**Infrared battle tank: product brief**

**Who and why**
- Children from 8 up and their parents, who buy tanks in pairs from our web shop for living-room battles.
- The product is a small radio-controlled tracked tank. It fires harmless infrared at other tanks and reacts when it is hit. The hand controller is a separate project.

**Play**
- Reaches 6 km/h on a hard floor, with a slow mode for aiming.
- Turns on the spot, and climbs a 20° ramp.
- Registers a shot from any side at 1 m, with light and sound.
- Obeys the existing 2.4 GHz controller at 15 m, and stops within 1 s if it loses it.

**Size and supply**
- At most 125 mm long, 120 mm wide and 80 mm high.
- At most 280 g, ready to play.
- Runs at 6 V on household cells that a parent can replace.

**Knocks, parcels and returns**
- Travels by parcel in a thin carton and later falls off tables. It must still drive after a 1 m drop onto a hard floor, and no cell may come out.
- Used indoors, among dust, hair and carpet fibres. Hair must not reach the gears.
- A thrown track goes back on at home, without a service centre.

**Safety**
- EN 71-1 and EN 62115.
- The cells can be reached only with a tool, and no fastener comes loose when they are changed.
- A cell put in the wrong way round does no harm.

**Volume and cost**
- 100,000 tanks a year.
- Landed cost of one tank: €9 or less, so that a pair with controllers can sell at about €60.
- Processes and suppliers are open.

The designer's answer:

## What the floor and the fall ask

I size for the limit of 280 g, or 2.75 N.

- **Ramp:** 2.75 × sin 20° = 0.94 N, or 0.47 N a track.
- **Turning on the spot:** with 64 mm of track on the floor and a friction of 1, the scrubbing moment is 2.75 × 64 / 4 = 44 N·mm. Over 86 mm between the tracks that is 0.51 N each.
- **Fall:** 1 m, stopped in an assumed 3 mm, is 9.81 × 1000 / 3 = 3,270 m/s². Landing flat, each wheel takes 0.28 × 3,270 / 4 = 229 N.

## Where two motors, four cells and a gun fit

| Choice | Taken | Rejected, and why |
|---|---|---|
| Aiming | Fixed cannon, aimed by steering | A turning turret needs a third motor, gears and driver; the €9 decides |
| Cells | Four AAA, 46 g, in a row 43 mm long | Four AA weigh about 92 g, a third of the mass limit, and fill 58 mm |
| Motors | Side by side across the hull, facing opposite ways | End to end they need 2 × 38 = 76 mm; even a 120 mm wide tank leaves about 75 mm inside its hull |
| Tracks | One-piece elastic bands | Links of the same pitch mean 48 links and 48 pins to mould, join and lose |
| Hit sensing | One receiver on the roof, seen from all sides | One a side means four receivers and their wiring |

The cells lie across the belly, with the main board above them. The motors and gears lie at the rear axle and reach up under the tall rear housing. Speaker and switch sit under the motors.

## Speed and pull at the rear wheels

Each track has a 6 V brushed motor of the 130 size: 18,000 rpm unloaded and 1.5 mN·m at 0.6 A. Three spur stages of module 0.5, 8:24, 10:26 and 12:30, give 19.5:1 with no wheel over 16 mm across.

A wheel turn moves the track by 12 pitches of 10.7 mm, or 128.5 mm. So 18,000 / 19.5 = 923 rpm gives 7.1 km/h unloaded.

| Drive wheel, each side | Torque |
|---|---|
| Ramp, 0.47 N at 20.5 mm | 9.6 mN·m |
| Turning on the spot, 0.51 N | 10.5 mN·m |
| Rated: 1.5 × 19.5 × 0.9³ | 21 mN·m |
| At the driver's 0.83 A limit | 31 mN·m |

The margin has to cover the bending of the track, which I can't calculate well. At the limit the last gear's teeth carry 31 / 7.5 = 4.1 N. By Lewis that is 4.1 / (2.5 × 0.5 × 0.3) = 11 MPa, under the 25 or so that acetal bears for long. The idlers have no drive of their own.

## Keeping the tracks on

Each track is moulded 252 mm long for a path of 257 mm. The 2 % stretch replaces a tensioner and pulls each run with an estimated 1.9 N. The drive adds or takes 31 / 20.5 / 2 = 0.8 N, so the slack run of a new track keeps 1.1 N.

Wheel teeth stand between the lugs on both edges. They drive the track and guide its 10.6 mm web. The inner teeth are turned half a pitch from the outer ones, so the core can reach between them and the wheel needs no slides.

## Axles for a flat landing

The 7 mm acetal axles overhang the hull. From its face to the track's middle is 11.5 mm: 229 × 11.5 / 33.7 mm³ = 78 MPa, over acetal's 65 or so. A bush in the side plate shortens the lever to 7.3 mm, and the stress at the bush falls to about 52 MPa. The 14 mm wheel screw reaches into the bush as a steel core. But each side plate passes at least 229 N to each of its two hull bosses, which enter it by only 0.9 mm: 229 / (4.4 × 0.9) = 58 MPa, over ABS's 40. They must reach deeper.

Plain greased bores cost less than ball bearings; their wear under the tracks' pull is to be tested.

## Keeping the cells in

Dropped flat, the cells push on the door with 0.046 × 3,270 = 150 N. Carried by two tabs at one end and a screw at the other, a 2.2 mm ABS door sees about 1,090 N·mm, or 28 MPa if it bends evenly across its width. At 1.5 mm that would be 60 MPa, above ABS's 40.

An M2 screw in a brass insert closes the door, and a clip keeps the screw in it. At each plus contact two ribs 4.4 mm apart admit the pip but stop a reversed cell's flat end. A MOSFET guards the supply as well.

## Shooting and being hit

The infrared diode lies in a sight tube on top of the barrel. A red lamp flashes behind the lens.

The receiver looks up under a cap with four openings. A 45° cone hanging above it turns level light down its axis; a coat of aluminium makes it a mirror, since bare PC lets most of the light through. In ABS the cap's legs would shade about 15° at each front corner and 5° at each rear one, and leave only scattered light there. So the cap is of dark PC that passes infrared. Light meets a leg at up to about 75° from square, where each face reflects 27 %, and 0.73² = 53 % gets through. The badge beside it is the pairing button.

## Moulds for 100,000 a year

| Pieces | Material | Process and what it asks |
|---|---|---|
| Chassis, upper hull, battery door | ABS | Injection moulding; hull walls of 1.5 mm, about 1° of draft; only the chassis needs slides, one a side |
| Side plates, wheels, muzzle, badge | ABS | Injection moulding in red, so no paint |
| Barrel, gear cases and covers | ABS | Injection moulding; the two case halves come from one mould |
| Axle bushes | PA6 | Injection moulding; one shape serves four places |
| Gears, idler stubs | Acetal | Injection moulding; cored from both ends where long |
| Tracks | TPE | Injection moulding, parted along the centre rib |
| Canopy, lens, windows | PC | Injection moulding; polished for the clear pieces |
| Sensor cap | Dark PC that passes infrared | Injection moulding; polished, and its cone coated with aluminium through a mask |
| Link and terminal plates | Steel DC01, nickel-plated | Stamped flat; tags and tongues are bent once they are in the chassis |
| Cell springs | Spring steel, nickel-plated | Coiled |
| Three boards | FR4 | Etched and reflowed |

Motors, gear pins, switches, speaker, diodes, receiver, connectors and screws are bought. One 2 × 6 mm tapping screw serves 34 places.

## Wires that are hard to mix up

Five leads end on the main board: cells, motors, speaker, hit sensor and cannon. Their plugs differ in series or number of poles, so no two are alike. The two harnesses from the upper hull lie in a service loop, so the hull opens far enough to unplug them. The antenna is a quarter-wave wire.

A 3 A slide switch cuts everything, and a 1.5 A resettable fuse guards against shorts.

## Order of assembly and repair

1. Press the insert into the chassis, push the contacts in and bend their tags and tongues, and glue in switch and speaker.
2. Close the case halves round the motors, add pins, gears and covers, and lower the block in.
3. Add idler stubs and main board.
4. Build the cannon; fit sensor, cap and cannon to the upper hull.
5. Join the plugs and close the hull with four screws from below.
6. Screw on side plates with their bushes, then the wheels; stretch the tracks on.
7. Fit cells and door.

The wheels come off with one outside screw each, and a track is meant to go back on by hand.

## Check against the brief

| Target | Verdict |
|---|---|
| 125 × 120 × 80 mm | Met: about 110 × 105 × 71 with tracks stretched on |
| 280 g | Estimated at 255 g: 251 g of pieces, and 4 g of wires and small board parts. Four steel axles, 6 mm thick and at most 26 mm long, would add up to 23 g and leave 2 g for stronger parts round them; to be weighed |
| 6 V, household cells | Met: four AAA |
| 6 km/h | 7.1 unloaded; loaded speed to be tested |
| Slow mode | Drive pulsed at 40 % at most; to be tested |
| 20° ramp, turning on the spot | Twice the torque needed, before track losses; to be tested |
| Hits from any side at 1 m | To be tested, above all behind each of the cap's four legs, where about half the light arrives; lamp and speaker are to answer each hit |
| 15 m range, stop within 1 s | To be tested; the controller brakes both motors when the signal is lost |
| 1 m drop | Not met on one wheel, by the sum below; flat landing to be tested once the side plates' bosses are deeper, and with it whether the door keeps the cells in |
| Parcel in a thin carton | To be tested, packed as sold |
| Hair kept out of the gears | Closed gear case; to be tested |
| Track refitted at home | No tools by design; to be tried with users |
| EN 71-1, EN 62115 | To be tested, the emitter's radiation included; the door needs a screwdriver and keeps its screw |
| Reversed cell | Blocked by ribs; the MOSFET stops only a reversed supply; to be tested |
| 100,000 a year | Moulding suits it: at an assumed 30 s a shot, even the 400,000 bushes take 3,333 h from one cavity. Assembly time is to be worked out |
| €9 | Not costed, which quotes must settle before release; served by the fixed cannon, plain bearings, shared mouldings and one tapping screw for 34 places |

The model that follows still has the shallow hull bosses and the first weak spot below, and both must change before release; the others are still open:
- Landing on one wheel puts up to 4 × 229 = 916 N on its axle, or 4 × 52 = 208 MPa, three times what acetal bears. The axles must be of drawn steel: 6 mm thick, they would see 916 × 7.3 / 21.2 = 315 MPa, under the 400 or so that it bears. Still to be worked out are how they hold gear, wheel and screw, and how bushes, side plates and wheels become strong enough for the same fall; this is the drop to test first.
- With no adjuster, a track that creeps stays slack until it is replaced. If its pull falls below 0.8 N in a creep test, it must be moulded shorter or the idler made adjustable.
- AAA cells sag at the 1.9 A peak, and playing time is unmeasured. Both need a run on real cells; if the speed drops below 6 km/h, the gear ratio must change.

design.py (build123d, millimetres) builds the pieces and their assembly, and ends with product, the parts list, where each made piece names the folder of its shop programs. Its other words: bodies: what moves as one, the first standing still; joins: how the copies of a body hold; joints: a tree, each at 0 in the pose drawn; holds_by: the pair that keeps a setting, or hand, or load; stops: copies that meet at the end of a range; couples: gears, screws, belts and cables; rolls: how it runs on the floor; cables: drawn only; order: each copy with the way it comes from, and how far; show: about six seconds of the product at work; along: threaded on before the wire is fixed; yearly: how many are made in a year; spec: the ratings, loads, sizes and flows of such a product; turn: leaves its place by turning; drives: what moves each axis. Part 1 of 3:

FILE: design.py
"""X forward, y to its left, z up; the origin lies on the floor between the four wheels."""
import math
from functools import cache
from itertools import accumulate

from build123d import *


# ---- Mouldings in general
WALL, THIN = 1.5, 1.2               # the hull's wall and that of the small shells
DRAFT, SLIGHT = 1, 0.7              # degrees of draft on walls, and on ribs, bosses and in bores
GAP = 0.15                          # between neighbouring shells
PLAY = 0.2                          # of running fits
SCREW_D, SCREW_L = 2, 6             # tapping screw
PILOT, PILOT_DEPTH, CLEAR = 1.6, 5.6, 2.3   # its holes
BOSS, WELL = 4.4, 4.6               # its boss, and the bore that sinks its head
LEAD_IN = 0.4                       # chamfer of bores, seats and spigots
RING_T, RING_H = 1, 1.2             # the ring in which a boss seats with PLAY
PEG_D, PEG_HOLE = 1.4, 1.5          # the pegs that locate a board
GATE_POCKET, GATE_SINK = 1.8, 0.5   # across and deep; it sinks the vestige of a pin gate under a face that runs close to another

# ---- Wheels, about their axis; z = 0 is the middle of the track
WHEELBASE, AXLE_Z, WIDTH = 64, 22, 105
WHEEL_W = 19
WHEEL_Y = (WIDTH - WHEEL_W) / 2
TEETH, TIP_R, ROOT_R, TOOTH_W = 12, 20.9, 18.3, 3.8
WHEEL_TURN = 22                     # degrees from level to a pocket of the right idler
POCKETS, POCKET_Z = 6, 5.7
POCKET = [(7.4, 1.9), (12.8, 4), (15.3, 2.9)]   # half of its outline
DISH = [(5.9, 9.3), (6.6, 8.2), (8.6, 7.3), (12, 7.5), (15.5, 8.7), (16, 9.5)]   # r, z from the hub out to the rim
HUB_WELL, DRIVE_SEAT, IDLER_SEAT = 8.6, 2.6, 5.1    # the screw's well, and z of its floor
HUB_D, HUB_END = 10, -5
CUP_R = 16.9                        # the wheel is open toward the hull
RIM_GATE_R = 18.5                   # it is fed at the root of an inner tooth
SHAFT_D, HEX_AF, HEX_L = 7, 5.5, 4
WHEEL_SCREW_D, WHEEL_SCREW_HEAD = 2.3, 7.6
WHEEL_SCREW_L, WHEEL_SCREW_GRIP = 14, 9     # it reaches into the bush, as the axle's steel core
STUB_KEY, STUB_KEY_Y = 9, (27.9, 29.4)  # the idler stub's square foot
STUB_NECK = 5.4                     # its end, which passes the floor of the wheel's well

# ---- Tracks
LUGS, LUG_W = 24, 6.6               # lugs on each edge
LUG = [(0, 3.4), (5.4, 3.15), (WHEEL_W / 2, 2.3)]   # distance from the middle, height
WEB_W, RIB_W = 10.6, 2.4
WEB = (0.3, 1.8)
TRACK_BITE = 0.8                    # the lugs' feet are moulded so far inside the drums, which stretch the track by 2 %
CORD_R = 19.7                       # its neutral line as moulded; the drums lift it onto the teeth's pitch circle
TRACK_ARCH = 2.2                    # rise of the upper run

# ---- Side plates, about their middle
PLATE_Y, PLATE_T = 31.6, 1.4
PLATE_BACK = (27, 14.6)             # half length and half height of the flat that lies against the hull
END_R, END_Z = 15.4, 3.6            # the round ends, which stand inside the wheels
BUSH_SCREW = (10.6, 2.4)            # from the axle, outward and up
BUSH_D, BUSH_T = 9.6, 1.4
BLOCK_H, BLOCK_CORNER, BLOCK_WAIST, BLOCK_Y = 30, 14.8, 6.6, 52.2
BLOCK_BEVEL = (5.4, 2.4)            # high, deep
DIMPLES, DIMPLE = (-8.9, 0, 8.9), (4.6, 4.6, 1)     # x of each; wide, long, deep
PLATE_SCREW = (23.3, -10.5)         # x, z; one at each end
PLATE_SPIGOT = 0.9                  # the hull's bosses enter the plate so far

# ---- Hull. Each rail runs from the tail's seam over the top to the nose's seam: (x, y, z)
SEAM_Z, BELLY_Z, HULL_Y = AXLE_Z, 6.5, 31.5
CREST = [(-55.5, 15, 22), (-53.8, 15.5, 29), (-48.5, 16, 37), (-38, 17, 42.6), (-17, 19, 49.2), (0, 19, 52), (17, 17, 53), (30, 15, 50.4), (42, 11, 42.3), (51, 7, 31.3), (54.5, 6, 22)]
CREASE = [(-54.3, 24.5, 22), (-52.7, 26, 28.6), (-47.5, 27.8, 36.4), (-38, 29.2, 41.6), (-17, 29.8, 47.8), (0, 28.4, 50.2), (17, 26.4, 51.1), (29.5, 24.8, 48.3), (41, 21.6, 40.4), (49.2, 18, 30.4), (52.6, 16.5, 22)]
SHOULDER = [(-52, 29.6, 22), (-50.5, 29.9, 27.6), (-45.6, 30.2, 34), (-37, 30.6, 38.6), (-17, 30.8, 44), (0, 30.4, 46), (16, 30, 46.6), (27.5, 29.6, 44.4), (37.5, 28.8, 38), (44.3, 27.4, 29.4), (46.8, 26.6, 22)]
FLANK = [(-47.5, 22), (-46.3, 26.2), (-42.3, 31), (-35, 34.6), (-17, 39), (0, 40), (14, 40), (24, 38), (32, 33.5), (37, 27.3), (38.5, 22)]   # (x, z) on the flat side
BILGE = [(SEAM_Z, 0, 0), (17.5, 1, 0.15), (13, 3.8, 0.45), (9.3, 8.2, 1.2), (BELLY_Z, 13.5, 2.8)]   # z, drawn in at each end, at each side
LIP_T, LIP_H = 0.95, 0.6            # the seam's stepped lip
DECK_Z = 45
CHANNEL = [(-15, 22.4), (3, 20.4), (20, 18.6), (60, 18.6)]   # x, half width of the deck between the shoulders
NOSE_POCKET_X, NOSE_BEVEL = 30.5, 1.2
TAIL_SCOOP = [(18, 29), (23.5, 39), (24.5, 48)]     # y, z
HULL_SCREWS = [(x, side * y) for x, y in ((42.4, 18), (-48.4, 24.5)) for side in (-1, 1)]

# ---- Rear housing
TOWER_Z, TOWER_FRONT, TOWER_BACK, TOWER_Y = 60.4, -15, -49.2, 15.2
BACK_LEAN = 4.2                     # degrees
RIB = [(30, 26), (29.2, 45.5), (25.8, 60.4), (13, 64.6)]   # y, z: foot, knee, shoulder and top of a rib
RIBS = [(-47.4, 3.8), (-45.2, 1.6), (-38.2, 0.8), (-36.4, 2.2), (-34.4, 0.3), (-27.9, 0), (-26, 1.8), (-23.8, 0), (-17.7, 0), (TOWER_FRONT, 2.2)]   # x, set back from the full rib
TOWER_POCKET_Y = 13.4
BACK_PANEL, BACK_PANEL_DEPTH = [(2.2, 38), (6.3, 38), (12, 51), (12, 59), (2.2, 59)], 0.5   # y, z

# ---- Cannon
BORE_Z = 43.6
HEXAGON = [(8.7, 31), (17.9, 47.3), (8, 57.3)]      # y, z of the corners
BARREL_FRONT, BARREL_RIM_Z = 43.5, 47.5
MUZZLE_FRONT, MUZZLE_LEAN = 47.2, 6                 # x at the bore; degrees
MUZZLE_FLOOR, MUZZLE_TONGUE = 42.8, (38.2, 7.2)     # x of the recess; x and half width of the top between the barrel's cheeks
STUDS, STUD_D, STUD_R = 12, 2, 7.9
MUZZLE_PADS, MUZZLE_PAD_X = [(3.8, 8.6), (9.8, 14.6)], 46   # from and to along each lower cheek of the recess; x of their fronts
COLLAR = (3, 0.9)                   # long and high, at the barrel's root
LENS_D, LENS_FRONT = 12, 45
SIGHT_Z, SIGHT_BORE = 59.2, 4.1
SIGHT_TUBE = (20, 32.5, 5.3, 2.2, 62.3)             # from x, to x, half width below and above, top
SIGHT_HOOD = (31.8, 38, 5.9, 2.9, 63.5)
SPINE = [(TOWER_FRONT, 11.4), (9, 8.4)]             # x, half width
WINDOW = [(21.6, 14.3), (26.8, 10.9), (40.2, 10.9), (40.2, 14.3)]   # x, y
BARREL_SCREWS = [(x, y) for x in (-10, 18.5) for y in (-11.8, 11.8)]
MUZZLE_SCREW, MUZZLE_LEG_X = (6, 52.4), 35.8        # y, z; x of the legs that they pass

# ---- Canopy rows: x, half width at z = 50, z of the skirt's top, width and rise of the bevel, z of the crown
CANOPY = [(-36, 17.4, 64.8, 3, 1.7, 68.6), (-27, 17, 65, 3, 1.7, 68.7), (-17, 16, 64.8, 2.9, 1.8, 68.5), (-7, 14.2, 63.5, 2.6, 2.2, 67.8), (4, 13.2, 61.4, 2.6, 2.4, 66.2),
          (11, 14, 58.6, 3.2, 3.2, 64.7), (17, 15.4, 55.5, 4.2, 4.5, 63.1), (24, 15.7, 53.2, 5, 5, 61.1), (32, 14.8, 51.8, 5, 4.8, 58.6)]
CANOPY_WALL = 1.5
CANOPY_EDGE = [(-40, 61.7), (-9.5, 61.3), (7.5, 59.3), (11.8, 57.2), (16.8, 52), (40, 52)]   # x, z
CANOPY_TEETH, CANOPY_TOOTH = (-6.6, -1, 4.5), (4.6, 2.3, 2.5)   # x of each; root, tip, height
CANOPY_NOSE = [(16.4, 17), (22.2, 12), (30.2, 5), (21.6, 1.7)]  # x, y of the swept front edge
CANOPY_SEAM = [(-33.2, 19), (-32.2, 13.4), (-28, 6.9), (-19.7, 4.3)]   # x, y where it meets the cap
CANOPY_CLIP, CLIP_STEPS = (-24.4, -17.6), [(16.7, 65.1), (16, 65.9), (15.2, 66.7)]   # from x, to x; y and top of each step
CANOPY_LEDGE = [(-10.4, 14.7, 64.9), (-1, 13.6, 64), (8, 13.7, 62.2)]   # x, y, top of the strip over the teeth
CANOPY_SCREWS = [(-4, 0), (-20.5, -8.6), (-20.5, 8.6)]

# ---- Sensor cap rows: z, rear x, half width at the rear and at the front, corner radius
CAP = [(TOWER_Z, TOWER_BACK, 15.1, 18.2, 3.2), (63, -48.9, 14.7, 17.7, 3.3), (65, -48.2, 13.8, 16.7, 3.4), (66.1, -47, 12, 15.2, 3.4),    # the shoulder
       (67.2, -44.4, 7.4, 11, 3), (68.7, -42.6, 5, 8.2, 2.6), (70.6, -41.1, 3.3, 5, 2.2)]                                                # the hood
CAP_FRONT, CAP_TOP, BADGE_FLAT = -12, 70.4, 68.1
BROW, BROW_LEAN = [(-31.8, 1.5), (-22.6, 13.5)], 30     # x, y where the hood over the hit sensor rises from the badge's flat; degrees
SIDE_EYE = [(-42.3, 7.8), (-40.2, 3.9), (-34.8, 3.9), (-31.6, 6.6), (-33.2, 8.2)]
REAR_EYE = [(-44.6, -5.8), (-41, -1.9), (-41, 1.9), (-44.6, 5.8)]
FRONT_EYE = [(-34, -2.5), (-30.6, -5), (-30.6, 5), (-34, 2.5)]
BADGE, BADGE_X = [(-32, 0), (-28, -4.5), (-22, -2.7), (-22, 2.7), (-28, 4.5)], -27
CAP_SCREWS = [(-44, -10.4), (-44, 10.4)]
BADGE_SEAT, BADGE_FLANGE = BADGE_FLAT - THIN, 0.7
BADGE_PLAY = 0.3                    # between its flange and the cap, so that the cap never presses the switch
BADGE_UNDER = BADGE_SEAT - BADGE_PLAY - BADGE_FLANGE
BUTTON, BUTTON_H, BUTTON_TRAVEL = (2.8, 4.2, 1.4), 1.9, 0.25  # the tact switch under the badge
REFLECTOR_TIP = 68.4                # of the 45 degree cone that hangs from the hood over the hit sensor

# ---- Gear block, in its own frame: x rises forward from the rear axle, z runs out along that axle. All
BLOCK_TILT = 45
MODULE, BACKLASH, PRESSURE, CENTRE_PLAY = 0.5, 0.06, 20, 0.05
STAGES = [(8, 24, 0.4), (10, 26, 0.35), (12, 30, 0.3)]   # pinion, wheel, profile shift
ADDENDA = [(0.92, 1.06), (1, 1.16), (1, 1.24)]           # of pinion and wheel, in modules; long, so that the teeth overlap with all play taken up
RATIO = math.prod(wheel / pinion for pinion, wheel, _ in STAGES)
MOTOR_AT, FIRST_GEAR_WAY = (11.5, 8.3), -47         # degrees from the motor to the first gear
MOTOR_D, MOTOR_FLATS, MOTOR_L, MOTOR_TAIL = 20.1, 15.1, 25, 2.3     # FA-130 can
MOTOR_BOSS, MOTOR_BOSS_L, MOTOR_TAG = 6.15, 1.7, 3
MOTOR_SHAFT, MOTOR_SHAFT_L, MOTOR_OVERALL = 2, 9.4, 38
MOTOR_TAIL_D, KNURL_D, KNURL_RIDGES = 10, 2.08, 12  # the end cap's boss, and the straight knurl on the shaft
CASE_Z = 13.5                                       # inner face of each half's plate
COVER_Z, COVER_T = 26, 1.4
GEAR_Z, GEAR_W, PINION_W = (16.2, 19.25, 22.3), 2.5, 3.4    # where each stage's wheel begins
PIN_D, PIN_L, PIN_Z = 2, 12, (14.35, 15.2)          # ISO 2338
JOURNAL_D, BEARING_D = 4, 9.7
WEB_GATE_R = 3.2                                    # where the second gear is fed
TIE_AT, TIE_D, TIE_SPIGOT = (21.2, 17.6), 6.6, 1    # the two ties that join the halves; one enters the other's
COVER_SCREWS = [(19, -7.3), (5.6, 9.8)]

# ---- Cell bay and floor. All
CELL_D, CELL_L, CELL_PITCH, CELLS = 10.3, 44.3, 10.85, 4    # AAA, IEC LR03
BAY_X, BAY_Y, BAY_TOP, BAY_WALL = -5.3, 24.45, 18.8, 1.4
BAY_FRONT = BAY_X + CELLS * CELL_PITCH
DOOR_T, DOOR_PROUD, EAR_T = 2.2, 0.8, 3             # thick enough to stop the cells in a drop
DOOR_TABS, DOOR_TAB_W, DOOR_TAB_T, DOOR_TAB_GRIP = (-13, 13), 12, 1.4, 3.1
EAR_W, EAR_ROOT, NAIL_NOTCH = 6, 12, 1.2
DOOR_SCREW_X, DOOR_SCREW_L, DOOR_SCREW_HEAD, DOOR_SCREW_PITCH = 41.5, 8, 3.8, 0.4   # M2
CLIP_GROOVE, CLIP_D, CLIP_T = 1.5, 4, 0.4           # DIN 6799
INSERT_D, INSERT_L = 3, 3
CELL_Z = 13.3
CONTACT_T, CONTACT_SLOT, CONTACT_RIB, TAG_W, TAG_H = 0.3, 0.5, 1.3, 3.2, 4.6
TAG_BEND, TAG_SLOT = 60, 0.6                        # degrees by which each tag is bent over the bay's roof, and its slot there
TONGUE_W, TONGUE_L, TONGUE_BEND = 2.6, 2.1, 30      # the ramp under each contact, bent back into a window of the bay's wall
GUARD_GAP, GUARD_W, GUARD_PROUD, GUARD_FOOT = 4.4, 1.15, 0.6, -1.3  # two ribs that let only a cell's pip reach a plus contact
SIGN, SIGN_Y = (5, 1.2, 0.3), 17                    # plus and minus in the bay's roof: long, wide, deep
SPRING_D, SPRING_WIRE, SPRING_FREE = 5.5, 0.45, 7.5
SPRING_L = 2 * (BAY_Y - CONTACT_T) - CELL_L
SPEAKER_AT, SPEAKER_D, SPEAKER_H = (-20, 0), 20, 3.4
SWITCH_AT, SWITCH, SWITCH_TRAVEL, SWITCH_PITCH = (-36.5, 0), (12.8, 6.8, 6.4), 2.2, 4.7   # SS12D10
KNOB_W, KNOB_L, FINGER_WELL = 3.9, 4, (6.4, 17)
SWITCH_SEAT = BELLY_Z + KNOB_L                      # the knob ends flush with the belly

# ---- Boards: x from, x to, half width, z of the underside. All
BOARD_T = 1
MAIN_BOARD, MAIN_SCREWS = (0, 35, 20, 25.2), [(3.4, 0), (31.6, 0)]
MAIN_RESTS, MAIN_PEGS = [(6.5, 11.5), (24, -11.5)], [(7.2, -10), (31.6, 14)]
JST = {"PH": (2, 1.95, (-2.8, 1.7), 6, 8, 0.5, 0.8), "XH": (2.5, 2.45, (-3.4, 2.35), 7, 9.8, 0.64, 1)}   # pitch, end, sides, header's and plug's height, pin, its hole
SOCKETS = {"Cell": ("XH", 2, 4.7, -16.4), "Motor": ("PH", 4, 14.4, -16.4), "Two-pole": ("PH", 2, 4.6, 16.4),    # series, poles, x, y; no two are alike
           "Sensor": ("PH", 3, 24.4, -16.4), "Cannon": ("PH", 5, 23, 16.4)}
SOCKET_PIN = 3.4
ANTENNA_AT, STORE_AT, STORE_PITCH = (32.6, -16.6), (12.3, 15.9), 2.5    # the store is the logic's electrolytic capacitor
LIGHT_BOARD, LIGHT_SCREWS, LIGHT_WIRES_X = (2, 33, 8.8, 48.3), [(5.5, 0), (17.5, 0)], 11.5
EMITTER_X, LAMP_X, LED_PITCH = (27, 30.2), (31, 33.6), 2.54     # where the leads pass the board, and where the flange lies
SENSOR_BOARD, SENSOR_SCREW, RECEIVER_X, SENSOR_WIRES = (-44.6, -24.5, 7.4, 63.2), (-32.3, 3.7), -38, (-33, -5.2)
SENSOR_PEGS = [(-41.5, -5.6), (-41.5, 5.6)]


# ================================================================ Shapes that several pieces use
def slope(degrees):
    return math.tan(math.radians(degrees))


def polar(r, degrees, at=(0, 0)):
    return at[0] + r * math.cos(math.radians(degrees)), at[1] + r * math.sin(math.radians(degrees))


def in_row(count, pitch):
    return [(k - (count - 1) / 2) * pitch for k in range(count)]


def both_sides(half):
    """A symmetric outline from its half; the first number of each corner changes sign."""
    return [*half, *[(-a, b) for a, b in reversed(half)]]


def both_flanks(half):
    """The same for an outline in plan, where the second number changes sign."""
    return [*half, *[(a, -b) for a, b in reversed(half)]]


def rectangle(x0, x1, y0, y1):
    return [(x0, y0), (x1, y0), (x1, y1), (x0, y1)]


def inset(corners, by):
    """The outline with every side moved inward."""
    points = [Vector(*c) for c in corners]
    way = math.copysign(1, sum(a.cross(b).Z for a, b in zip(points, points[1:] + points[:1])))
    normals = [Vector(0, 0, way).cross(b - a).normalized() for a, b in zip(points, points[1:] + points[:1])]
    moved = [p + (m + n) * (by / (1 + m.dot(n))) for p, m, n in zip(points, normals[-1:] + normals[:-1], normals)]
    return [(p.X, p.Y) for p in moved]


def outline(corners, plane=Plane.XY, radius=0):
    """A closed wire on a plane. radius: one for all corners, or one for each."""
    points = [plane.from_local_coords(c) for c in corners]
    radii = radius if isinstance(radius, (list, tuple)) else [radius] * len(points)
    bends = []
    for before, p, after, r in zip(points[-1:] + points[:-1], points, points[1:] + points[:1], radii):
        a, b = (before - p).normalized(), (after - p).normalized()
        half = math.radians(a.get_angle(b)) / 2
        bends.append((p + a * (r / math.tan(half)), p + (a + b).normalized() * (r / math.sin(half) - r), p + b * (r / math.tan(half))) if r else (p,))
    edges = []
    for bend, following in zip(bends, bends[1:] + bends[:1]):
        if len(bend) > 1:
            edges.append(Edge.make_three_point_arc(*bend))
        edges.append(Edge.make_line(bend[-1], following[0]))
    return Wire(edges)


def prism(corners, start, end, draft=DRAFT, radius=0, plane=Plane.XY):
    """An outline drawn from start to end along the plane's normal; it narrows on the way by the draft."""
    lean = abs(end - start) * slope(draft)
    far = [r and max(r - lean, 0.2) for r in radius] if isinstance(radius, (list, tuple)) else radius and max(radius - lean, 0.2)
    return Solid.make_loft([outline(corners, plane.offset(start), radius), outline(inset(corners, lean), plane.offset(end), far)], ruled=True)


def post(at, start, end, d, draft=SLIGHT, plane=Plane.XY):
    """A round post or core pin, d across at its end and wider toward its start by the draft."""
    foot = Plane(plane.from_local_coords((*at, start)), plane.x_dir, plane.z_dir * math.copysign(1, end - start))
    length = abs(end - start)
    return Solid.make_cone(d / 2 + length * slope(draft), d / 2, length, foot) if draft else Solid.make_cylinder(d / 2, length, foot)


def turned(profile):
    """A solid of revolution about z from (r, z) corners."""
    return Solid.revolve(Face(outline(profile, Plane.XZ)), 360, Axis.Z)


def standing(shape, at, z, way, plane=Plane.XY):
    """A shape that is drawn about z, set on a plane so that it points along its normal (1) or against it (-1)."""
    return shape.moved(Location(Plane(plane.from_local_coords((*at, z)), plane.x_dir, plane.z_dir * way)))


def lead_in(at, z, way, d, size=LEAD_IN):
    """The chamfer at the mouth of a bore that runs from z up (1) or down (-1)."""
    return standing(Solid.make_cone(d / 2 + size, d / 2 - 0.1, size + 0.1), at, z, way)


def spigot(at, start, end, d, size=LEAD_IN, plane=Plane.XY):
    """A post with a chamfered end."""
    r, length = d / 2, abs(end - start)
    profile = [(0, 0), (r + length * slope(SLIGHT), 0), (r, length - size), (r - size, length), (0, length)]
    return standing(turned(profile), at, start, math.copysign(1, end - start), plane)


def seat_ring(at, z, d, way=1):
    """A ring on the face at z, which leads a boss of that diameter in and centres it."""
    r, lean = (d + PLAY) / 2, RING_H * slope(DRAFT)
    return standing(turned([(r, -0.3), (r + RING_T + lean, -0.3), (r + RING_T, RING_H), (r + lean + LEAD_IN, RING_H), (r + lean, RING_H - LEAD_IN)]), at, z, way)


def board_peg(at, foot, seat):
    """A rest under a board, with a peg through it."""
    return post(at, foot, seat, PEG_D + 1.2) + spigot(at, seat, seat + BOARD_T + 0.5, PEG_D, 0.3)


def box(x0, x1, y0, y1, z0, z1):
    return Solid.make_box(x1 - x0, y1 - y0, z1 - z0, Plane((x0, y0, z0)))


def round_circles(circles, plane=Plane.XY):
    """The taut line round circles (centre, radius), which are listed anticlockwise."""
    ways = [math.degrees(math.atan2(b[1] - a[1], b[0] - a[0]) - math.acos((ra - rb) / math.dist(a, b))) for (a, ra), (b, rb) in zip(circles, circles[1:] + circles[:1])]
    edges = []
    for (a, ra), (b, rb), before, way in zip(circles, circles[1:] + circles[:1], ways[-1:] + ways[:-1], ways):
        edges.append(Edge.make_three_point_arc(*(plane.from_local_coords(polar(ra, before + f * ((way - before) % 360), a)) for f in (0, 0.5, 1))))
        edges.append(Edge.make_line(plane.from_local_coords(polar(ra, way, a)), plane.from_local_coords(polar(rb, way, b))))
    return Wire(edges)


def mirrored(shape):
    return [shape, shape.mirror(Plane.XZ)]


ACROSS = Plane((0, 0, 0), (1, 0, 0), (0, -1, 0))   # outlines in (x, z), drawn toward the tank's right
ALONG = Plane.YZ                                    # outlines in (y, z), drawn forward


# ================================================================ Skins; with a wall, each gives the room inside
def hull_rails(wall):
    """Crest, crease, shoulder and flank of the left side."""
    def flank_y(z):
        return HULL_Y - (z - SEAM_Z) * slope(DRAFT)

    rails = [[Vector(p) for p in rail] for rail in (CREST, CREASE, SHOULDER, [(x, flank_y(z), z) for x, z in FLANK])]
    steps = [0, *accumulate((b - a).length for a, b in zip(rails[1], rails[1][1:]))]
    last, edges = len(CREST) - 1, []
    for k, rail in enumerate(rails):
        points = []
        for i, p in enumerate(rail):
            run = rail[min(i + 1, last)] - rail[max(i - 1, 0)] if 0 < i < last else Vector(0, 0, -1 if i else 1)
            m = run.cross(p - rails[k - 1][i] if k else Vector(0, 1, 0)).normalized()
            n = run.cross(rails[k + 1][i] - p).normalized() if k < 3 else Vector(0, 1, 0)
            q = p - (m + n) * (wall / (1 + m.dot(n)))
            z = q.Z if 0 < i < last else SEAM_Z - bool(wall)
            points.append(Vector(q.X, flank_y(z) - wall if k == 3 else q.Y, z))
        ways = []
        for end, near, sign in ((0, 1, 1), (last, last - 1, -1)):
            chord = (points[near] - points[end]) / abs(steps[near] - steps[end])
            ways.append(Vector(chord.X * 0.15, chord.Y * (1 if k == 3 else 0.5), chord.Z) * sign)
        edges.append(Edge.make_spline(points, ways, parameters=steps, scale=False))
    return edges


@cache
def hull_skin(wall=0):
    """The shoulders and nose above the seam."""
    left = [Wire([rail, Edge.make_line(rail @ 1, rail @ 0)]) for rail in hull_rails(wall)]
    right = [wire.mirror(Plane.XZ) for wire in left]
    bands = [Shell.make_loft([left[0], right[0]], ruled=True)]
    for side in (left, right):
        bands += [Shell.make_loft(side[:2], ruled=True), Shell.make_loft(side[1:])]
    faces = [face for band in bands for face in band.faces() if face.bounding_box().size.Z > 1] + [Face(left[3]), Face(right[3])]
    rim = [edge for face in faces for edge in face.edges() if edge.bounding_box().max.Z < SEAM_Z - bool(wall) + 0.01]
    return Solid(Shell([*faces, Face(Wire(rim))])).fix()


def seam_line(wall, z, ends=0, sides=0):
    """The hull's plan at the seam, that wall inside the skin, laid at height z and drawn in at the ends and sides."""
    wire = hull_skin(wall).faces().sort_by(Axis.Z)[0].outer_wire()
    box = wire.bounding_box()
    fx, fy = 1 - 2 * ends / box.size.X, 1 - 2 * sides / box.size.Y
    return wire.transform_geometry(Matrix([[fx, 0, 0, box.center().X * (1 - fx)], [0, fy, 0, 0], [0, 0, 1, z - box.center().Z], [0, 0, 0, 1]]))


@cache
def chassis_skin(wall=0):
    """The tub below the seam."""
    rows = [(z + wall * rise, ends - wall * rise**2 * 0.5, sides - wall * rise**2 * 0.4) for (z, ends, sides), rise in zip(BILGE, (0, 0.28, 0.55, 0.8, 1))]
    if wall:
        rows[0] = (SEAM_Z + 2, -0.05, -0.03)
    return Solid.make_loft([seam_line(wall, *row) for row in rows])


def channel(wall=0):
    """The trough between the shoulders, in which the barrel lies."""
    rows = [(x - wall * (k == 0), half + wall * 0.8) for k, (x, half) in enumerate(CHANNEL)]
    floor, rise = DECK_Z - wall, 12
    top = [(x - rise * slope(DRAFT) * (k == 0), half + rise * slope(18)) for k, (x, half) in enumerate(rows)]
    return Solid.make_loft([outline(both_flanks(rows), Plane.XY.offset(floor)), outline(both_flanks(top), Plane.XY.offset(floor + rise))], ruled=True)


def leaning(x, z, degrees):
    """A plane across the tank through (x, z) that faces forward and leans back by so many degrees."""
    return Plane((x, 0, z), (0, 1, 0), (1, 0, slope(degrees)))


def nose_pocket(wall=0):
    """The notch in the nose, in which the muzzle lies."""
    (y0, z0), (y1, z1), _ = HEXAGON
    section = inset(both_sides([(y0, z0), (y1, z1), (y1, z1 + 12)]), -wall - 0.4)
    return prism(section, NOSE_POCKET_X - 5, 60, 0, plane=ALONG).split(leaning(NOSE_POCKET_X - wall, DECK_Z, DRAFT))


def tail_scoop(wall=0):
    return prism(inset(both_sides(TAIL_SCOOP), -wall), -60, -42, 0, plane=ALONG).split(leaning(RIBS[0][0] + 0.6 + wall, 40, DRAFT), Keep.BOTTOM)


@cache
def ribs_skin(wall=0):
    """The three ribs on each side of the rear housing."""
    sections = []
    for k, (x, back) in enumerate(RIBS):
        corners = [(y, max(z, RIB[0][1])) for y, z in inset(both_sides(RIB), back + wall)]
        corners[0], corners[-1] = (corners[0][0], RIB[0][1] - wall), (corners[-1][0], RIB[0][1] - wall)
        end = (k == 0) - (k == len(RIBS) - 1)
        x += end * wall + (end == 0) * wall * 0.4 * ((k == 1) - (k == len(RIBS) - 2))
        plane = Plane((x - end * 45 * slope(DRAFT), 0, 0), (0, 1, 0), (1, 0, -end * slope(DRAFT)))
        sections.append(outline(corners, plane, [0, 0, 4.5 - wall, 0, 0, 4.5 - wall, 0, 0]))
    return Solid.make_loft(sections, ruled=True)


def column_skin(wall=0):
    """The middle of the rear housing, under the cap."""
    levels = []
    for z in (26 - wall, TOWER_Z - wall):
        drop = TOWER_Z - z
        half = TOWER_Y + drop * slope(3) - wall
        levels.append(outline(rectangle(TOWER_BACK - drop * slope(BACK_LEAN) + wall, -40, -half, half), Plane.XY.offset(z), [3.2 - wall, 0, 0, 3.2 - wall]))
    return Solid.make_loft(levels, ruled=True)


def tower_pocket(wall=0):
    half = TOWER_POCKET_Y + wall
    return prism(rectangle(-60, 0, -half, half), TOWER_Z - wall, 70, -DRAFT * 2)


@cache
def upper_skin(wall=0):
    with BuildPart() as skin:
        add(hull_skin(wall))
        add([channel(wall), tail_scoop(wall)], mode=Mode.SUBTRACT)
        add(nose_pocket(wall), mode=Mode.SUBTRACT)
        if not wall:
            chamfer([edge for edge in skin.edges().filter_by(GeomType.BSPLINE) if nose_pocket().distance_to(edge @ 0.5) < 0.01 and edge.center().X > 2 + NOSE_POCKET_X], NOSE_BEVEL)
        add(ribs_skin(wall) - tower_pocket(wall))
        add(column_skin(wall))
    return skin.part


def hexagon(by, plane):
    """The cannon's section, so far inside its outer faces."""
    return outline(inset(both_sides(HEXAGON), by), plane, [max(r - by, 0.6) for r in (2, 4, 2.5, 2.5, 4, 2)])


def sight(size, grown=0):
    x0, x1, below, above, top = size
    section = inset(both_sides([(below, HEXAGON[2][1] - 2), (above, top)]), -grown)
    body = prism(section, x0 - 1, x1 + 1, 0, [0, 1.6 + grown, 1.6 + grown, 0], ALONG)
    return body.split(leaning(x1 + grown, top, DRAFT), Keep.BOTTOM).split(leaning(x0 - grown, top, -DRAFT))


@cache
def barrel_skin(wall=0):
    """The barrel's roof with its spine; it stands on the deck."""
    (_, _), (y1, z1), (y2, z2) = HEXAGON
    section = inset(both_sides([(y1 - 0.5, DECK_Z - wall * 2), (y1 - 0.6, z1 + 0.6), (y2, z2)]), wall)
    with BuildPart() as skin:
        add(prism(section, TOWER_FRONT - 2, BARREL_FRONT + 2, 0, [0, 3 - wall, 2.5 - wall, 2.5 - wall, 3 - wall, 0], ALONG))
        spine = inset(both_flanks([(SPINE[0][0] - 3, SPINE[0][1]), SPINE[1]]), wall)
        add(prism(spine, 52 - wall * 2, TOWER_Z - wall))
    return skin.part


def between_barrel_ends(shape):
    return shape.split(leaning(BARREL_FRONT, DECK_Z, SLIGHT), Keep.BOTTOM).split(leaning(TOWER_FRONT + GAP, DECK_Z, -SLIGHT))


def canopy_section(row, wall):
    x, half, skirt, bevel, rise, crown = row
    foot, lean = 48 - wall, slope(4)
    y, z = half - (skirt - 50) * lean - bevel, skirt + rise
    corners = [(half + (50 - foot) * lean, foot), (y + bevel, skirt), (y, z), (y * 0.58, z + (crown - 0.3 - z) * 0.72), (1.9, crown - 0.3)]
    if wall:
        corners, radii = inset(both_sides(corners), wall), [0, 2 - wall, 3.5 - wall, 8, 0]
    else:
        corners, radii = both_sides([*corners, (1.5, crown)]), [0, 2, 3.5, 9, 0, 0]   # with the raised stripe
    return outline(corners, ALONG.offset(x), radii + radii[::-1])


@cache
def canopy_skin(wall=0):
    return Solid.make_loft([canopy_section(row, wall) for row in CANOPY])


def canopy_edge():
    """All that lies under the canopy's toothed lower edge."""
    root, tip, high = CANOPY_TOOTH
    (x0, z0), (x1, z1) = CANOPY_EDGE[1:3]
    teeth = [(x + dx, z0 + (z1 - z0) * (x + dx - x0) / (x1 - x0) - dz) for x in CANOPY_TEETH for dx, dz in ((-root / 2, 0), (-tip / 2, high), (tip / 2, high), (root / 2, 0))]
    return prism([(-40, 40), CANOPY_EDGE[0], *teeth, *CANOPY_EDGE[3:], (40, 40)], -40, 40, 0, plane=ACROSS)


def cap_plan(grown=0):
    """The cap's share of the roof; it narrows upward, and the canopy's opening for it widens."""
    return prism(inset(both_flanks([(-55, 19), *CANOPY_SEAM]), -grown), 59, 72, -SLIGHT if grown else SLIGHT)


@cache
def cap_skin(wall=0):
    levels = []
    for (z, rear, narrow, wide, r), tilt in zip(CAP, (0, 10, 32, 62, 60, 46, 40)):
        across, down = polar(wall, tilt)
        corners = inset(both_flanks([(rear, narrow), (CAP_FRONT, wide)]), across)
        levels.append(outline(corners, Plane.XY.offset(z - down), r - across))
    flat = inset(both_flanks([*BROW, (0, BROW[-1][1])]), -wall * slope(45 - BROW_LEAN / 2))
    return Solid.make_loft(levels[:4]) + Solid.make_loft(levels[3:]) - [prism(flat, BADGE_FLAT - wall, 72, -BROW_LEAN), box(-60, 0, -20, 20, CAP_TOP - wall, 75)]


def bay(grown=0, top=BAY_TOP):
    """The room for the cells, open below."""
    lean = (top - BELLY_Z + 1) * slope(SLIGHT)
    return prism(inset(rectangle(BAY_X, BAY_FRONT, -BAY_Y, BAY_Y), -grown - lean), BELLY_Z - 1, top, SLIGHT)


# ================================================================ Hull
def axle_notches(way):
    """The seam closes round the gear covers' bearings and the idler stubs; the notches open up (1) or down (-1)."""
    notches = []
    for x, r in ((-WHEELBASE / 2, BEARING_D / 2 + 0.05), (WHEELBASE / 2, SHAFT_D / 2 + 0.05)):
        corners = rectangle(x - r, x + r, AXLE_Z - way * r, AXLE_Z + way * 3)
        notches += mirrored(prism(corners, STUB_KEY_Y[1] - 0.5, 60, 0, [r - 0.02, r - 0.02, 0, 0], ACROSS))
    return notches


def block_place(side):
    """The gear block's frame for the right (-1) or left (1) track."""
    return Location(Plane((-WHEELBASE / 2, 0, AXLE_Z), (1, 0, slope(BLOCK_TILT)), (0, side, 0)))


TIE = (block_place(1) * Pos(*TIE_AT)).position      # the lower tie, which the hull grips


def tie_ribs(start, end):
    return mirrored(prism(rectangle(TIE.X - 0.75, TIE.X + 0.75, 2, 7.5), start, end, SLIGHT))


@cache
def make_upper_hull():
    with BuildPart() as hull:
        add(upper_skin())
        add(upper_skin(WALL), mode=Mode.SUBTRACT)
        # rebate for the chassis's lip
        add(Solid.extrude(Face(seam_line(WALL - LIP_T - 0.08, SEAM_Z - 1)), (0, 0, 1 + LIP_H + 0.1)), mode=Mode.SUBTRACT)
        add(axle_notches(-1), mode=Mode.SUBTRACT)
        # two sunk panels in the back, which fade out upward
        foot = BACK_PANEL[0][1]
        floor = leaning(TOWER_BACK - (TOWER_Z - foot) * slope(BACK_LEAN) + BACK_PANEL_DEPTH, foot, -(BACK_LEAN - 1.5))
        add(mirrored(prism(BACK_PANEL, -60, -45, 0, plane=ALONG).split(floor, Keep.BOTTOM)), mode=Mode.SUBTRACT)
        # bosses for the four hull screws, cored up to the wall
        add([post(at, 48, SEAM_Z, BOSS) & hull_skin(WALL / 2) for at in HULL_SCREWS])
        add([post(at, SEAM_Z, SEAM_Z + deep, PILOT - 0.12, DRAFT / 4) for at, deep in zip(HULL_SCREWS, (14.5, 14.5, 10, 10))], mode=Mode.SUBTRACT)
        # ribs that hold the gear block down
        add(tie_ribs(DECK_Z - 1, TIE.Z + TIE_D / 2))
        # the sensor board's boss and pegs, and the rest that takes a finger's push on the button
        add(post(SENSOR_SCREW, TOWER_Z - 1, SENSOR_BOARD[3], BOSS))
        add(post(SENSOR_SCREW, TOWER_Z - 1, SENSOR_BOARD[3] - PILOT_DEPTH, BOSS))
        add(post(SENSOR_SCREW, 50, 70, PILOT, 0), mode=Mode.SUBTRACT)
        add([board_peg(at, TOWER_Z - 1, SENSOR_BOARD[3]) for at in SENSOR_PEGS] + [post((BADGE_X, 0), TOWER_Z - 1, SENSOR_BOARD[3], 2)])
        # seats for the bosses of barrel, canopy and cap; the cap's are open toward the ribs
        add([seat_ring(at, DECK_Z, BOSS) for at in BARREL_SCREWS] + [seat_ring(at, TOWER_Z, BOSS - 0.2) for at in CANOPY_SCREWS[1:]])
        reach = CAP_SCREWS[1][1] + 1.2
        add([seat_ring(at, TOWER_Z, BOSS - 0.2) & prism(rectangle(-60, 0, -reach, reach), TOWER_Z - 1, 70) for at in CAP_SCREWS])
        # holes for the screws of barrel, cap and canopy, and for the two harnesses
        add([post(at, DECK_Z - 2, DECK_Z + 1, CLEAR, 0) for at in BARREL_SCREWS], mode=Mode.SUBTRACT)
        add([post(at, TOWER_Z - 2, TOWER_Z + 1, CLEAR, 0) for at in CAP_SCREWS + CANOPY_SCREWS[1:]], mode=Mode.SUBTRACT)
        add(prism(rectangle(LIGHT_WIRES_X - 3, LIGHT_WIRES_X + 3, -7, 7), DECK_Z - 2, DECK_Z + 1, 0, 1.5), mode=Mode.SUBTRACT)
        add(prism(rectangle(SENSOR_WIRES[0] - 5, SENSOR_WIRES[0] + 3.6, -9, -3.2), TOWER_Z - 2, TOWER_Z + 1, 0, 1.5), mode=Mode.SUBTRACT)
    return hull.part


CELL_X = [BAY_X + (k + 0.5) * CELL_PITCH for k in range(CELLS)]
MINUS_END = [-1, 1, -1, 1]                          # the side at which each cell's flat end meets a spring
CONTACT_RIBS = {-1: (0, 1, 3, 4), 1: (0, 2, 4)}     # between which cells a rib stands, on the right and on the left
LINKS = [(side, BAY_X + k * CELL_PITCH) for side, k in ((1, 1), (-1, 2), (1, 3))]
TERMINALS = [(-1, CELL_X[0]), (-1, CELL_X[-1])]     # minus, plus
DOOR_Z, BAY_ROOF = BELLY_Z - DOOR_PROUD, BAY_TOP + BAY_WALL
DOOR_TOP, EAR_TOP, EAR_TIP = DOOR_Z + DOOR_T, DOOR_Z + EAR_T, DOOR_SCREW_X + EAR_W / 2
CLIP_Z = EAR_TOP + 0.15
CLIP_ROOM = CLIP_Z + CLIP_T + 0.25                  # the top of its pocket
INSERT_Z = CLIP_ROOM + 1                            # the shoulder against which the door's screw draws its insert
TAB_EDGE = BAY_X - BAY_WALL - 0.9                   # of the floor, over which the door's tabs hook
PLATE_BOSS_Y = PLATE_Y + PLATE_SPIGOT
PLATE_SCREWS = [(way * PLATE_SCREW[0], AXLE_Z + PLATE_SCREW[1]) for way in (-1, 1)]


def door_ear(grown, start, end, draft=0):
    corners = both_flanks([(BAY_FRONT - 2, EAR_ROOT / 2), (EAR_TIP, EAR_W / 2 - 0.4)])
    return prism(inset(corners, -grown), start, end, draft, [0, 1.5 + grown, 1.5 + grown, 0])


def bay_box():
    """The bay's outside, where it stands proud of the bilge, and the pad round the door's ear."""
    corners = inset(rectangle(BAY_X, BAY_FRONT, -BAY_Y, BAY_Y), -BAY_WALL - 0.6)
    return [prism(corners, 17, BELLY_Z, SLIGHT, 1.5), door_ear(1.4, 13, BELLY_Z, SLIGHT)]


def tab_slots():
    return [box(TAB_EDGE, BAY_X + 0.5, y - DOOR_TAB_W / 2 - PLAY, y + DOOR_TAB_W / 2 + PLAY, BELLY_Z - 1, BELLY_Z + WALL + DOOR_TAB_T + 0.5) for y in DOOR_TABS]


def ear_recess(grown=0):
    """Room for the ear and its clip; it runs out forward as a notch for a nail."""
    notch = box(DOOR_SCREW_X, EAR_TIP + 4, -EAR_W / 2 - grown, EAR_W / 2 + grown, BELLY_Z - 1, EAR_TOP + grown)
    return [door_ear(PLAY + grown, BELLY_Z - 1, EAR_TOP + grown), notch, post((DOOR_SCREW_X, 0), BELLY_Z, CLIP_ROOM + grown, CLIP_D + 0.5 + 2 * grown, 0)]


def tongue_windows():
    """One in the bay's end wall behind each contact, open above."""
    half = TONGUE_W / 2 + PLAY
    return [window for x in CELL_X for window in mirrored(prism(rectangle(x - half, x + half, BAY_Y + 0.05, BAY_Y + BAY_WALL + 0.3), BELLY_Z + WALL + 0.1, BAY_ROOF + 1, -SLIGHT))]


def guard_rib(side, x):
    """It stands through a slot of the contact, and its foot is a ramp."""
    face, foot = BAY_Y - CONTACT_T, CELL_Z + GUARD_FOOT
    rib = prism(rectangle(x - GUARD_W / 2, x + GUARD_W / 2, side * (face - GUARD_PROUD - 0.08), side * (BAY_Y + 0.6)), BAY_TOP + 0.2, foot, SLIGHT)
    return rib.split(Plane((x, side * face, foot), (1, 0, 0), (0, side, slope(30))))


def round_switch(wide, long):
    x, y = SWITCH_AT
    return rectangle(x - wide / 2, x + wide / 2, y - long / 2, y + long / 2)


def finger_well(grown=0):
    return prism(inset(round_switch(*FINGER_WELL), -grown), BELLY_Z - 1, SWITCH_SEAT - WALL + grown, DRAFT, 1.5 + grown)


@cache
def make_chassis():
    floor, roof = BELLY_Z + WALL, BAY_ROOF
    inside = chassis_skin(WALL / 2)
    with BuildPart() as chassis:
        add(chassis_skin())
        add(Solid.extrude(Face(seam_line(WALL - LIP_T, SEAM_Z - 0.5)), (0, 0, 0.5 + LIP_H)))   # stepped lip
        add(chassis_skin(WALL), mode=Mode.SUBTRACT)
        # cell bay, open below
        add([bay(BAY_WALL, roof).split(Plane.XY.offset(BELLY_Z + 0.5)), post((DOOR_SCREW_X, 0), BELLY_Z + 0.5, INSERT_Z + INSERT_L, 2 * INSERT_D)])
        add([shape - chassis_skin(WALL * 0.8) for shape in bay_box()])
        add(door_ear(1.25, BELLY_Z + 0.5, EAR_TOP + WALL, SLIGHT))
        # bosses of the side plates' screws, and the pockets that key the idler stubs
        for x, z in PLATE_SCREWS:
            add(mirrored(prism(rectangle(x - 2.2, x + 2.2, BAY_Y + 0.85, HULL_Y), BELLY_Z, z + 2.2, SLIGHT) & inside))
            add(mirrored(spigot((x, z), HULL_Y - WALL - 0.1, PLATE_BOSS_Y, BOSS, 0.3, ACROSS)))
        x, key = WHEELBASE / 2, STUB_KEY / 2 + 0.05
        for rib in (x - key, x + key):
            add(mirrored(prism(rectangle(rib - 1.3, rib + 1.3, BAY_Y + 1, HULL_Y), BELLY_Z, SEAM_Z - 0.6, SLIGHT) & inside))
        add(mirrored(prism(rectangle(x - key, x + key, STUB_KEY_Y[0] - 0.05, STUB_KEY_Y[1] + 0.05), AXLE_Z - key, SEAM_Z + 3, -SLIGHT)), mode=Mode.SUBTRACT)
        # wells of the hull screws
        add([post(at, BELLY_Z, SEAM_Z, WELL + 2.2) & inside for at in HULL_SCREWS])
        add([post(at, BELLY_Z - 1, SEAM_Z - WALL, WELL) for at in HULL_SCREWS] + [bay()], mode=Mode.SUBTRACT)
        add([post(at, SEAM_Z - 2, SEAM_Z + 1, CLEAR, 0) for at in HULL_SCREWS], mode=Mode.SUBTRACT)
        add(axle_notches(1), mode=Mode.SUBTRACT)
        add([pilot for at in PLATE_SCREWS for pilot in mirrored(post(at, PLATE_BOSS_Y, PLATE_BOSS_Y - PILOT_DEPTH + 0.3, PILOT, 0, ACROSS))], mode=Mode.SUBTRACT)
        # ribs between the contacts, with lips that hold them; beside a cell's plus end the lip stops short of its shoulder
        lip = BAY_Y - CONTACT_SLOT
        for side, places in CONTACT_RIBS.items():
            for k in places:
                x = BAY_X + k * CELL_PITCH
                add(prism(rectangle(x - CONTACT_RIB / 2, x + CONTACT_RIB / 2, side * (lip - 0.45), side * (BAY_Y + 0.6)), BAY_TOP + 0.2, DOOR_TOP, SLIGHT))
                for cell, way in ((k - 1, -1), (k, 1)):
                    if 0 <= cell < CELLS:
                        end = DOOR_TOP if MINUS_END[cell] == side else CELL_Z + 3.8
                        add(prism(rectangle(x - way * 0.2, x + way * 1.45, side * (lip - 1.25), side * lip), BAY_TOP + 0.2, end, SLIGHT))
        # a reversed cell's flat end stops on the guard ribs; the signs show the right way
        long, wide, deep = SIGN
        for side, x in zip(MINUS_END, CELL_X):
            add([guard_rib(-side, x + dx) for dx in in_row(2, GUARD_GAP + GUARD_W)])
            bars = [(side, wide, long), (-side, wide, long), (-side, long, wide)]
            add([box(x - a / 2, x + a / 2, end * SIGN_Y - b / 2, end * SIGN_Y + b / 2, BAY_TOP - 0.1, BAY_TOP + deep) for end, b, a in bars], mode=Mode.SUBTRACT)
        add(tongue_windows(), mode=Mode.SUBTRACT)
        # saddles for the cells, slots for the contacts' tags
        for y in (-12, 12):
            saddle = prism(rectangle(BAY_X - 0.5, BAY_FRONT + 0.5, y - 0.55, y + 0.55), BAY_TOP + 0.5, CELL_Z + 2, SLIGHT)
            add(saddle - [post((x, CELL_Z), -20, 20, CELL_D + 0.3, 0, ACROSS) for x in CELL_X])
        add([prism(rectangle(x - TAG_W / 2 - PLAY, x + TAG_W / 2 + PLAY, side * BAY_Y, side * (BAY_Y - TAG_SLOT)), BAY_TOP - 1, roof + 1, 0) for side, x in LINKS + TERMINALS], mode=Mode.SUBTRACT)
        # the door's tabs and ear, and the insert for its screw
        add([*tab_slots(), *ear_recess()], mode=Mode.SUBTRACT)
        at, top = (DOOR_SCREW_X, 0), INSERT_Z + INSERT_L
        add([post(at, BELLY_Z, top, CLEAR, 0), lead_in(at, CLIP_ROOM, 1, CLEAR, 0.3), post(at, INSERT_Z, top, INSERT_D, 0), lead_in(at, top, -1, INSERT_D, 0.3)], mode=Mode.SUBTRACT)
        # ring seat and sound holes of the speaker
        add(post(SPEAKER_AT, floor - 0.5, floor + 2, SPEAKER_D + 2.1, 0))
        add(post(SPEAKER_AT, floor, floor + 3, SPEAKER_D + 0.1, 0), mode=Mode.SUBTRACT)
        add([post(at, BELLY_Z - 1, floor + 1, 1.8, 0) for at in [SPEAKER_AT, *(polar(4.5, 60 * k, SPEAKER_AT) for k in range(6))]], mode=Mode.SUBTRACT)
        # the switch's pocket stands on a well, in which a finger reaches the knob
        pocket = round_switch(SWITCH[1] + 0.1, SWITCH[0] + 0.1)
        add([prism(inset(round_switch(*FINGER_WELL), -1.35), floor - 0.5, SWITCH_SEAT, DRAFT, 0.6), prism(inset(pocket, -1), SWITCH_SEAT - 0.5, SWITCH_SEAT + 2.8, 0)])
        add([prism(pocket, SWITCH_SEAT, SWITCH_SEAT + 4, 0), finger_well(), prism(round_switch(KNOB_W + 0.6, KNOB_W + SWITCH_TRAVEL + 0.8), floor, SWITCH_SEAT, 0)], mode=Mode.SUBTRACT)
        # bosses, rests and pegs of the main board, and the ribs under the gear block
        add([post(at, roof - 0.5, MAIN_BOARD[3], BOSS) for at in MAIN_SCREWS] + [post(at, roof - 0.5, MAIN_BOARD[3], 1.6) for at in MAIN_RESTS])
        add([post(at, MAIN_BOARD[3] - PILOT_DEPTH, MAIN_BOARD[3], PILOT, 0) for at in MAIN_SCREWS], mode=Mode.SUBTRACT)
        add([board_peg(at, roof - 0.5, MAIN_BOARD[3]) for at in MAIN_PEGS])
        add(tie_ribs(roof - 0.5, TIE.Z - TIE_D / 2))
    return chassis.part

def make_battery_door():
    with BuildPart() as door:
        add(prism(inset(rectangle(BAY_X, BAY_FRONT, -BAY_Y, BAY_Y), 0.1), DOOR_Z, DOOR_TOP, 0, 1))
        chamfer(door.faces().sort_by(Axis.Z)[0].edges(), DOOR_PROUD - 0.1)
        # the ear for its countersunk screw, bevelled for a nail, and a bead that spreads the ear's load
        ear = door_ear(0, DOOR_Z, EAR_TOP).split(Plane((EAR_TIP - NAIL_NOTCH, 0, EAR_TOP), z_dir=(1, 0, 1)), Keep.BOTTOM)
        add([ear, box(BAY_FRONT - 2, BAY_FRONT - 0.6, -EAR_ROOT, EAR_ROOT, DOOR_TOP, EAR_TOP)])
        head, shank = DOOR_SCREW_HEAD / 2 + 0.05, CLEAR / 2 + 0.05
        with Locations((DOOR_SCREW_X, 0, DOOR_Z)):
            add(turned([(0, 0), (head, 0), (head, 0.1), (shank, 0.1 + head - shank), (shank, EAR_T), (0, EAR_T)]), mode=Mode.SUBTRACT)
        # two tabs that hook over the chassis's floor
        root, tip, ledge = BAY_X - 1.5, TAB_EDGE - DOOR_TAB_GRIP, BELLY_Z + WALL + 0.1
        top = ledge + DOOR_TAB_T
        hook = [(BAY_X + 0.9, DOOR_Z), (root + 0.7, DOOR_Z), (root, BELLY_Z), (root, ledge), (tip, ledge), (tip, ledge + 0.7), (tip + 1.4, top), (BAY_X - 0.1, top), (BAY_X + 0.9, DOOR_TOP)]
        add([prism(hook, -y - DOOR_TAB_W / 2, -y + DOOR_TAB_W / 2, 0, plane=ACROSS) for y in DOOR_TABS])
    return door.part


def side_block(wall=0):
    """The waisted block between the wheels."""
    half, top, (high, deep) = BLOCK_H / 2, BLOCK_Y - PLATE_Y - wall, BLOCK_BEVEL
    corners = inset(both_sides([(BLOCK_CORNER, -half), (BLOCK_WAIST, 0), (BLOCK_CORNER, half)]), wall - 0.25)
    block = prism(corners, -wall, top, DRAFT, [1.6 - wall * 0.8, 22 + wall, 1.6 - wall * 0.8] * 2)
    for way in (-1, 1):
        block = block.split(Plane((0, way * (half - high), top + wall), (1, 0, 0), (0, way * deep, high)).offset(-wall * 1.6), Keep.BOTTOM)     # thicker behind the dimples
    return block


def make_side_plate():
    """z = 0 lies against the hull."""
    top, (high, deep) = BLOCK_Y - PLATE_Y, BLOCK_BEVEL
    axles, (long, tall) = [(way * WHEELBASE / 2, 0) for way in (-1, 1)], PLATE_BACK
    step = long - PLATE_T
    with BuildPart() as plate:
        add(prism(rectangle(-long, long, -tall, tall), 0, PLATE_T, 0))
        # each end steps out into its wheel
        lean = END_Z * slope(DRAFT)
        wall = prism([(step, 0), (long, 0), (long + lean, END_Z + THIN), (step + 1.4 * lean, END_Z + THIN)], -tall, tall, 0, plane=ACROSS)
        end = post(axles[1], END_Z, END_Z + THIN, 2 * END_R, 0).split(ALONG.offset(step + PLATE_T / 2))
        add([wall, end, wall.mirror(ALONG), end.mirror(ALONG)])
        add(side_block())
        add(side_block(THIN), mode=Mode.SUBTRACT)
        # three arched scoops in each bevel, which run out toward its edge
        wide, length, depth = DIMPLE
        r, foot = ((wide / 2) ** 2 + depth**2) / (2 * depth), BLOCK_H / 2 - high + 0.4
        bevel = Plane((0, foot, top - 0.4 * deep / high), (1, 0, 0), (0, deep, high))
        way = bevel.y_dir * length + bevel.z_dir * depth
        scoop = Solid.make_cylinder(r, 2 * length, Plane(bevel.origin + bevel.z_dir * (r - depth) - way / 2, z_dir=way))
        scoop = scoop.split(Plane(bevel.origin, (1, 0, 0), (0, 1, slope(10))))
        add([shape for x in DIMPLES for shape in mirrored(scoop.moved(Pos(x, 0)))], mode=Mode.SUBTRACT)
        add([post(at, END_Z - 0.1, 6, BUSH_D + 0.1, 0) for at in axles], mode=Mode.SUBTRACT)
        add([post((way * (WHEELBASE / 2 + BUSH_SCREW[0]), BUSH_SCREW[1]), 0, 6, CLEAR, 0) for way in (-1, 1)], mode=Mode.SUBTRACT)
        # the seats of the hull's two bosses
        for at in both_sides([PLATE_SCREW]):
            add(post(at, PLATE_T - 0.1, PLATE_T + PLATE_SPIGOT, BOSS + 1.4))
            add([post(at, -1, PLATE_SPIGOT, BOSS + PLAY, 0), lead_in(at, 0, 1, BOSS + PLAY, 0.3), post(at, 0, 3, CLEAR, 0)], mode=Mode.SUBTRACT)
    return plate.part


BUSH_REACH = math.hypot(*BUSH_SCREW)


def make_axle_bush():
    """It carries the axle close to the wheel, and takes the hub's thrust; z = 0 lies on the side plate."""
    with BuildPart() as bush:
        extrude(Face(round_circles([((0, 0), BUSH_D / 2 + 1.5), ((BUSH_REACH, 0), BOSS / 2 + 0.6)])), BUSH_T, dir=(0, 0, 1))
        add([spigot((0, 0), 0, -2.8, BUSH_D - 0.06, 0.3), post((BUSH_REACH, 0), BUSH_T, PILOT_DEPTH - 0.3, BOSS)])
        add([post((0, 0), -3, BUSH_T, SHAFT_D + PLAY, 0), lead_in((0, 0), -2.8, 1, SHAFT_D + PLAY), post((BUSH_REACH, 0), 0, PILOT_DEPTH, PILOT, 0)], mode=Mode.SUBTRACT)
    return bush.part


# ================================================================ Wheels and tracks
FACE_Z = WHEEL_W / 2
RING_Z = FACE_Z - TOOTH_W
SPOKE_CORE = both_flanks([(8, 1), (13.6, 1.6), (16.2, 4)])


def stave(way):
    """A 24th of the drum with one pointed tooth, on the outer (1) or inner (-1) edge. The drum falls away from each tooth by the draft."""
    fall = slope(SLIGHT)
    section = [(CUP_R - 1, -way * FACE_Z), (ROOT_R + 0.05 - (FACE_Z + RING_Z) * fall, -way * FACE_Z), (ROOT_R + 0.05, way * RING_Z), (ROOT_R + 0.05 - TOOTH_W * fall, way * FACE_Z), (CUP_R - 1, way * FACE_Z)]
    drum = Solid.revolve(Face(outline(section, Plane.XZ)), 180 / TEETH, Axis.Z).rotate(Axis.Z, -90 / TEETH)

    def tooth(z, less):
        a, b, c, d, e, f, g = [(*polar(r - less, turn), z) for r, turn in ((ROOT_R - 0.1, -7.2), (ROOT_R + 1.1, -3.6), (TIP_R - 0.4, -1.7), (TIP_R, 0), (TIP_R - 0.4, 1.7), (ROOT_R + 1.1, 3.6), (ROOT_R - 0.1, 7.2))]
        return Wire([Edge.make_three_point_arc(a, b, c), Edge.make_three_point_arc(c, d, e), Edge.make_three_point_arc(e, f, g), Edge.make_line(g, a)])

    return drum + Solid.make_loft([tooth(way * RING_Z, 0), tooth(way * FACE_Z, 0.15)], ruled=True)


@cache
def wheel_body():
    """A cup with a dished face; its inner teeth stand half a pitch from the outer ones, so that it leaves a plain mould."""
    back = POCKET_Z - THIN
    with BuildPart() as part:
        add(post((0, 0), -FACE_Z, FACE_Z, 2 * CUP_R - 1, 0))
        for way in (1, -1):
            with PolarLocations(0, TEETH, 180 / TEETH * (way > 0)):
                add(stave(way))
        add(post((0, 0), -FACE_Z, back, 2 * CUP_R), mode=Mode.SUBTRACT)
        with BuildSketch(Plane.XZ):
            with BuildLine():
                Spline(*DISH[:-1])
                Polyline(DISH[-2], DISH[-1], (DISH[-1][0], FACE_Z + 1), (0, FACE_Z + 1), (0, DISH[0][1]), DISH[0])
            make_face()
        revolve(axis=Axis.Z, mode=Mode.SUBTRACT)
        with PolarLocations(0, POCKETS):
            add(prism(both_flanks(POCKET), POCKET_Z, FACE_Z + 1, -3, 0.7), mode=Mode.SUBTRACT)
        with PolarLocations(0, POCKETS, 180 / POCKETS):     # the spokes are cored from behind
            add(prism(SPOKE_CORE, back - 0.1, POCKET_Z + 0.4, 3), mode=Mode.SUBTRACT)
        add(post((RIM_GATE_R, 0), -FACE_Z - 1, GATE_SINK - FACE_Z, GATE_POCKET), mode=Mode.SUBTRACT)    # the gate runs clear of the side plate
    return part.part


def wheel(seat):
    """The cup with its hub, and the screw's well down to that seat."""
    back = POCKET_Z - THIN
    with BuildPart() as part:
        add([wheel_body(), post((0, 0), back + 0.5, HUB_END, HUB_D - 0.2)])
        if seat < back:
            add(post((0, 0), back + 0.5, seat - THIN, HUB_WELL + 2 * THIN - 0.2))
        add(post((0, 0), FACE_Z, seat, HUB_WELL - 0.2, DRAFT), mode=Mode.SUBTRACT)
    return part.part


def hex_section(af):
    return [polar(af / math.sqrt(3), 60 * k) for k in range(6)]


HEX_END = DRIVE_SEAT - THIN
STUB_END = WHEEL_Y + IDLER_SEAT + PLAY
STUB_STEP = STUB_END - 2                            # where its neck begins
STUB_STEP_D = SHAFT_D - 2 * (STUB_STEP - HULL_Y) * slope(SLIGHT)


def axle_core(seat):
    """The hole for a wheel's screw whose head lies at that height; it bites with its last 9 mm only."""
    tip = seat - WHEEL_SCREW_L
    return [post((0, 0), seat, tip + WHEEL_SCREW_GRIP, WHEEL_SCREW_D + 0.1), post((0, 0), seat, tip - 1, WHEEL_SCREW_D * 0.74, DRAFT * 0.55)]


def make_drive_wheel():
    mouth = HEX_END - HEX_L
    with BuildPart() as part:
        add(wheel(DRIVE_SEAT))
        add(post((0, 0), HUB_END, mouth, SHAFT_D + PLAY), mode=Mode.SUBTRACT)
        add(prism(hex_section(HEX_AF + 0.2), mouth - 0.1, HEX_END, SLIGHT), mode=Mode.SUBTRACT)
        add(post((0, 0), HUB_END, FACE_Z, WHEEL_SCREW_D + 0.3, 0), mode=Mode.SUBTRACT)
        add([lead_in((0, 0), HUB_END, 1, SHAFT_D + PLAY), lead_in((0, 0), mouth, 1, HEX_AF + 0.1, (SHAFT_D - HEX_AF) / 2)], mode=Mode.SUBTRACT)
    return part.part
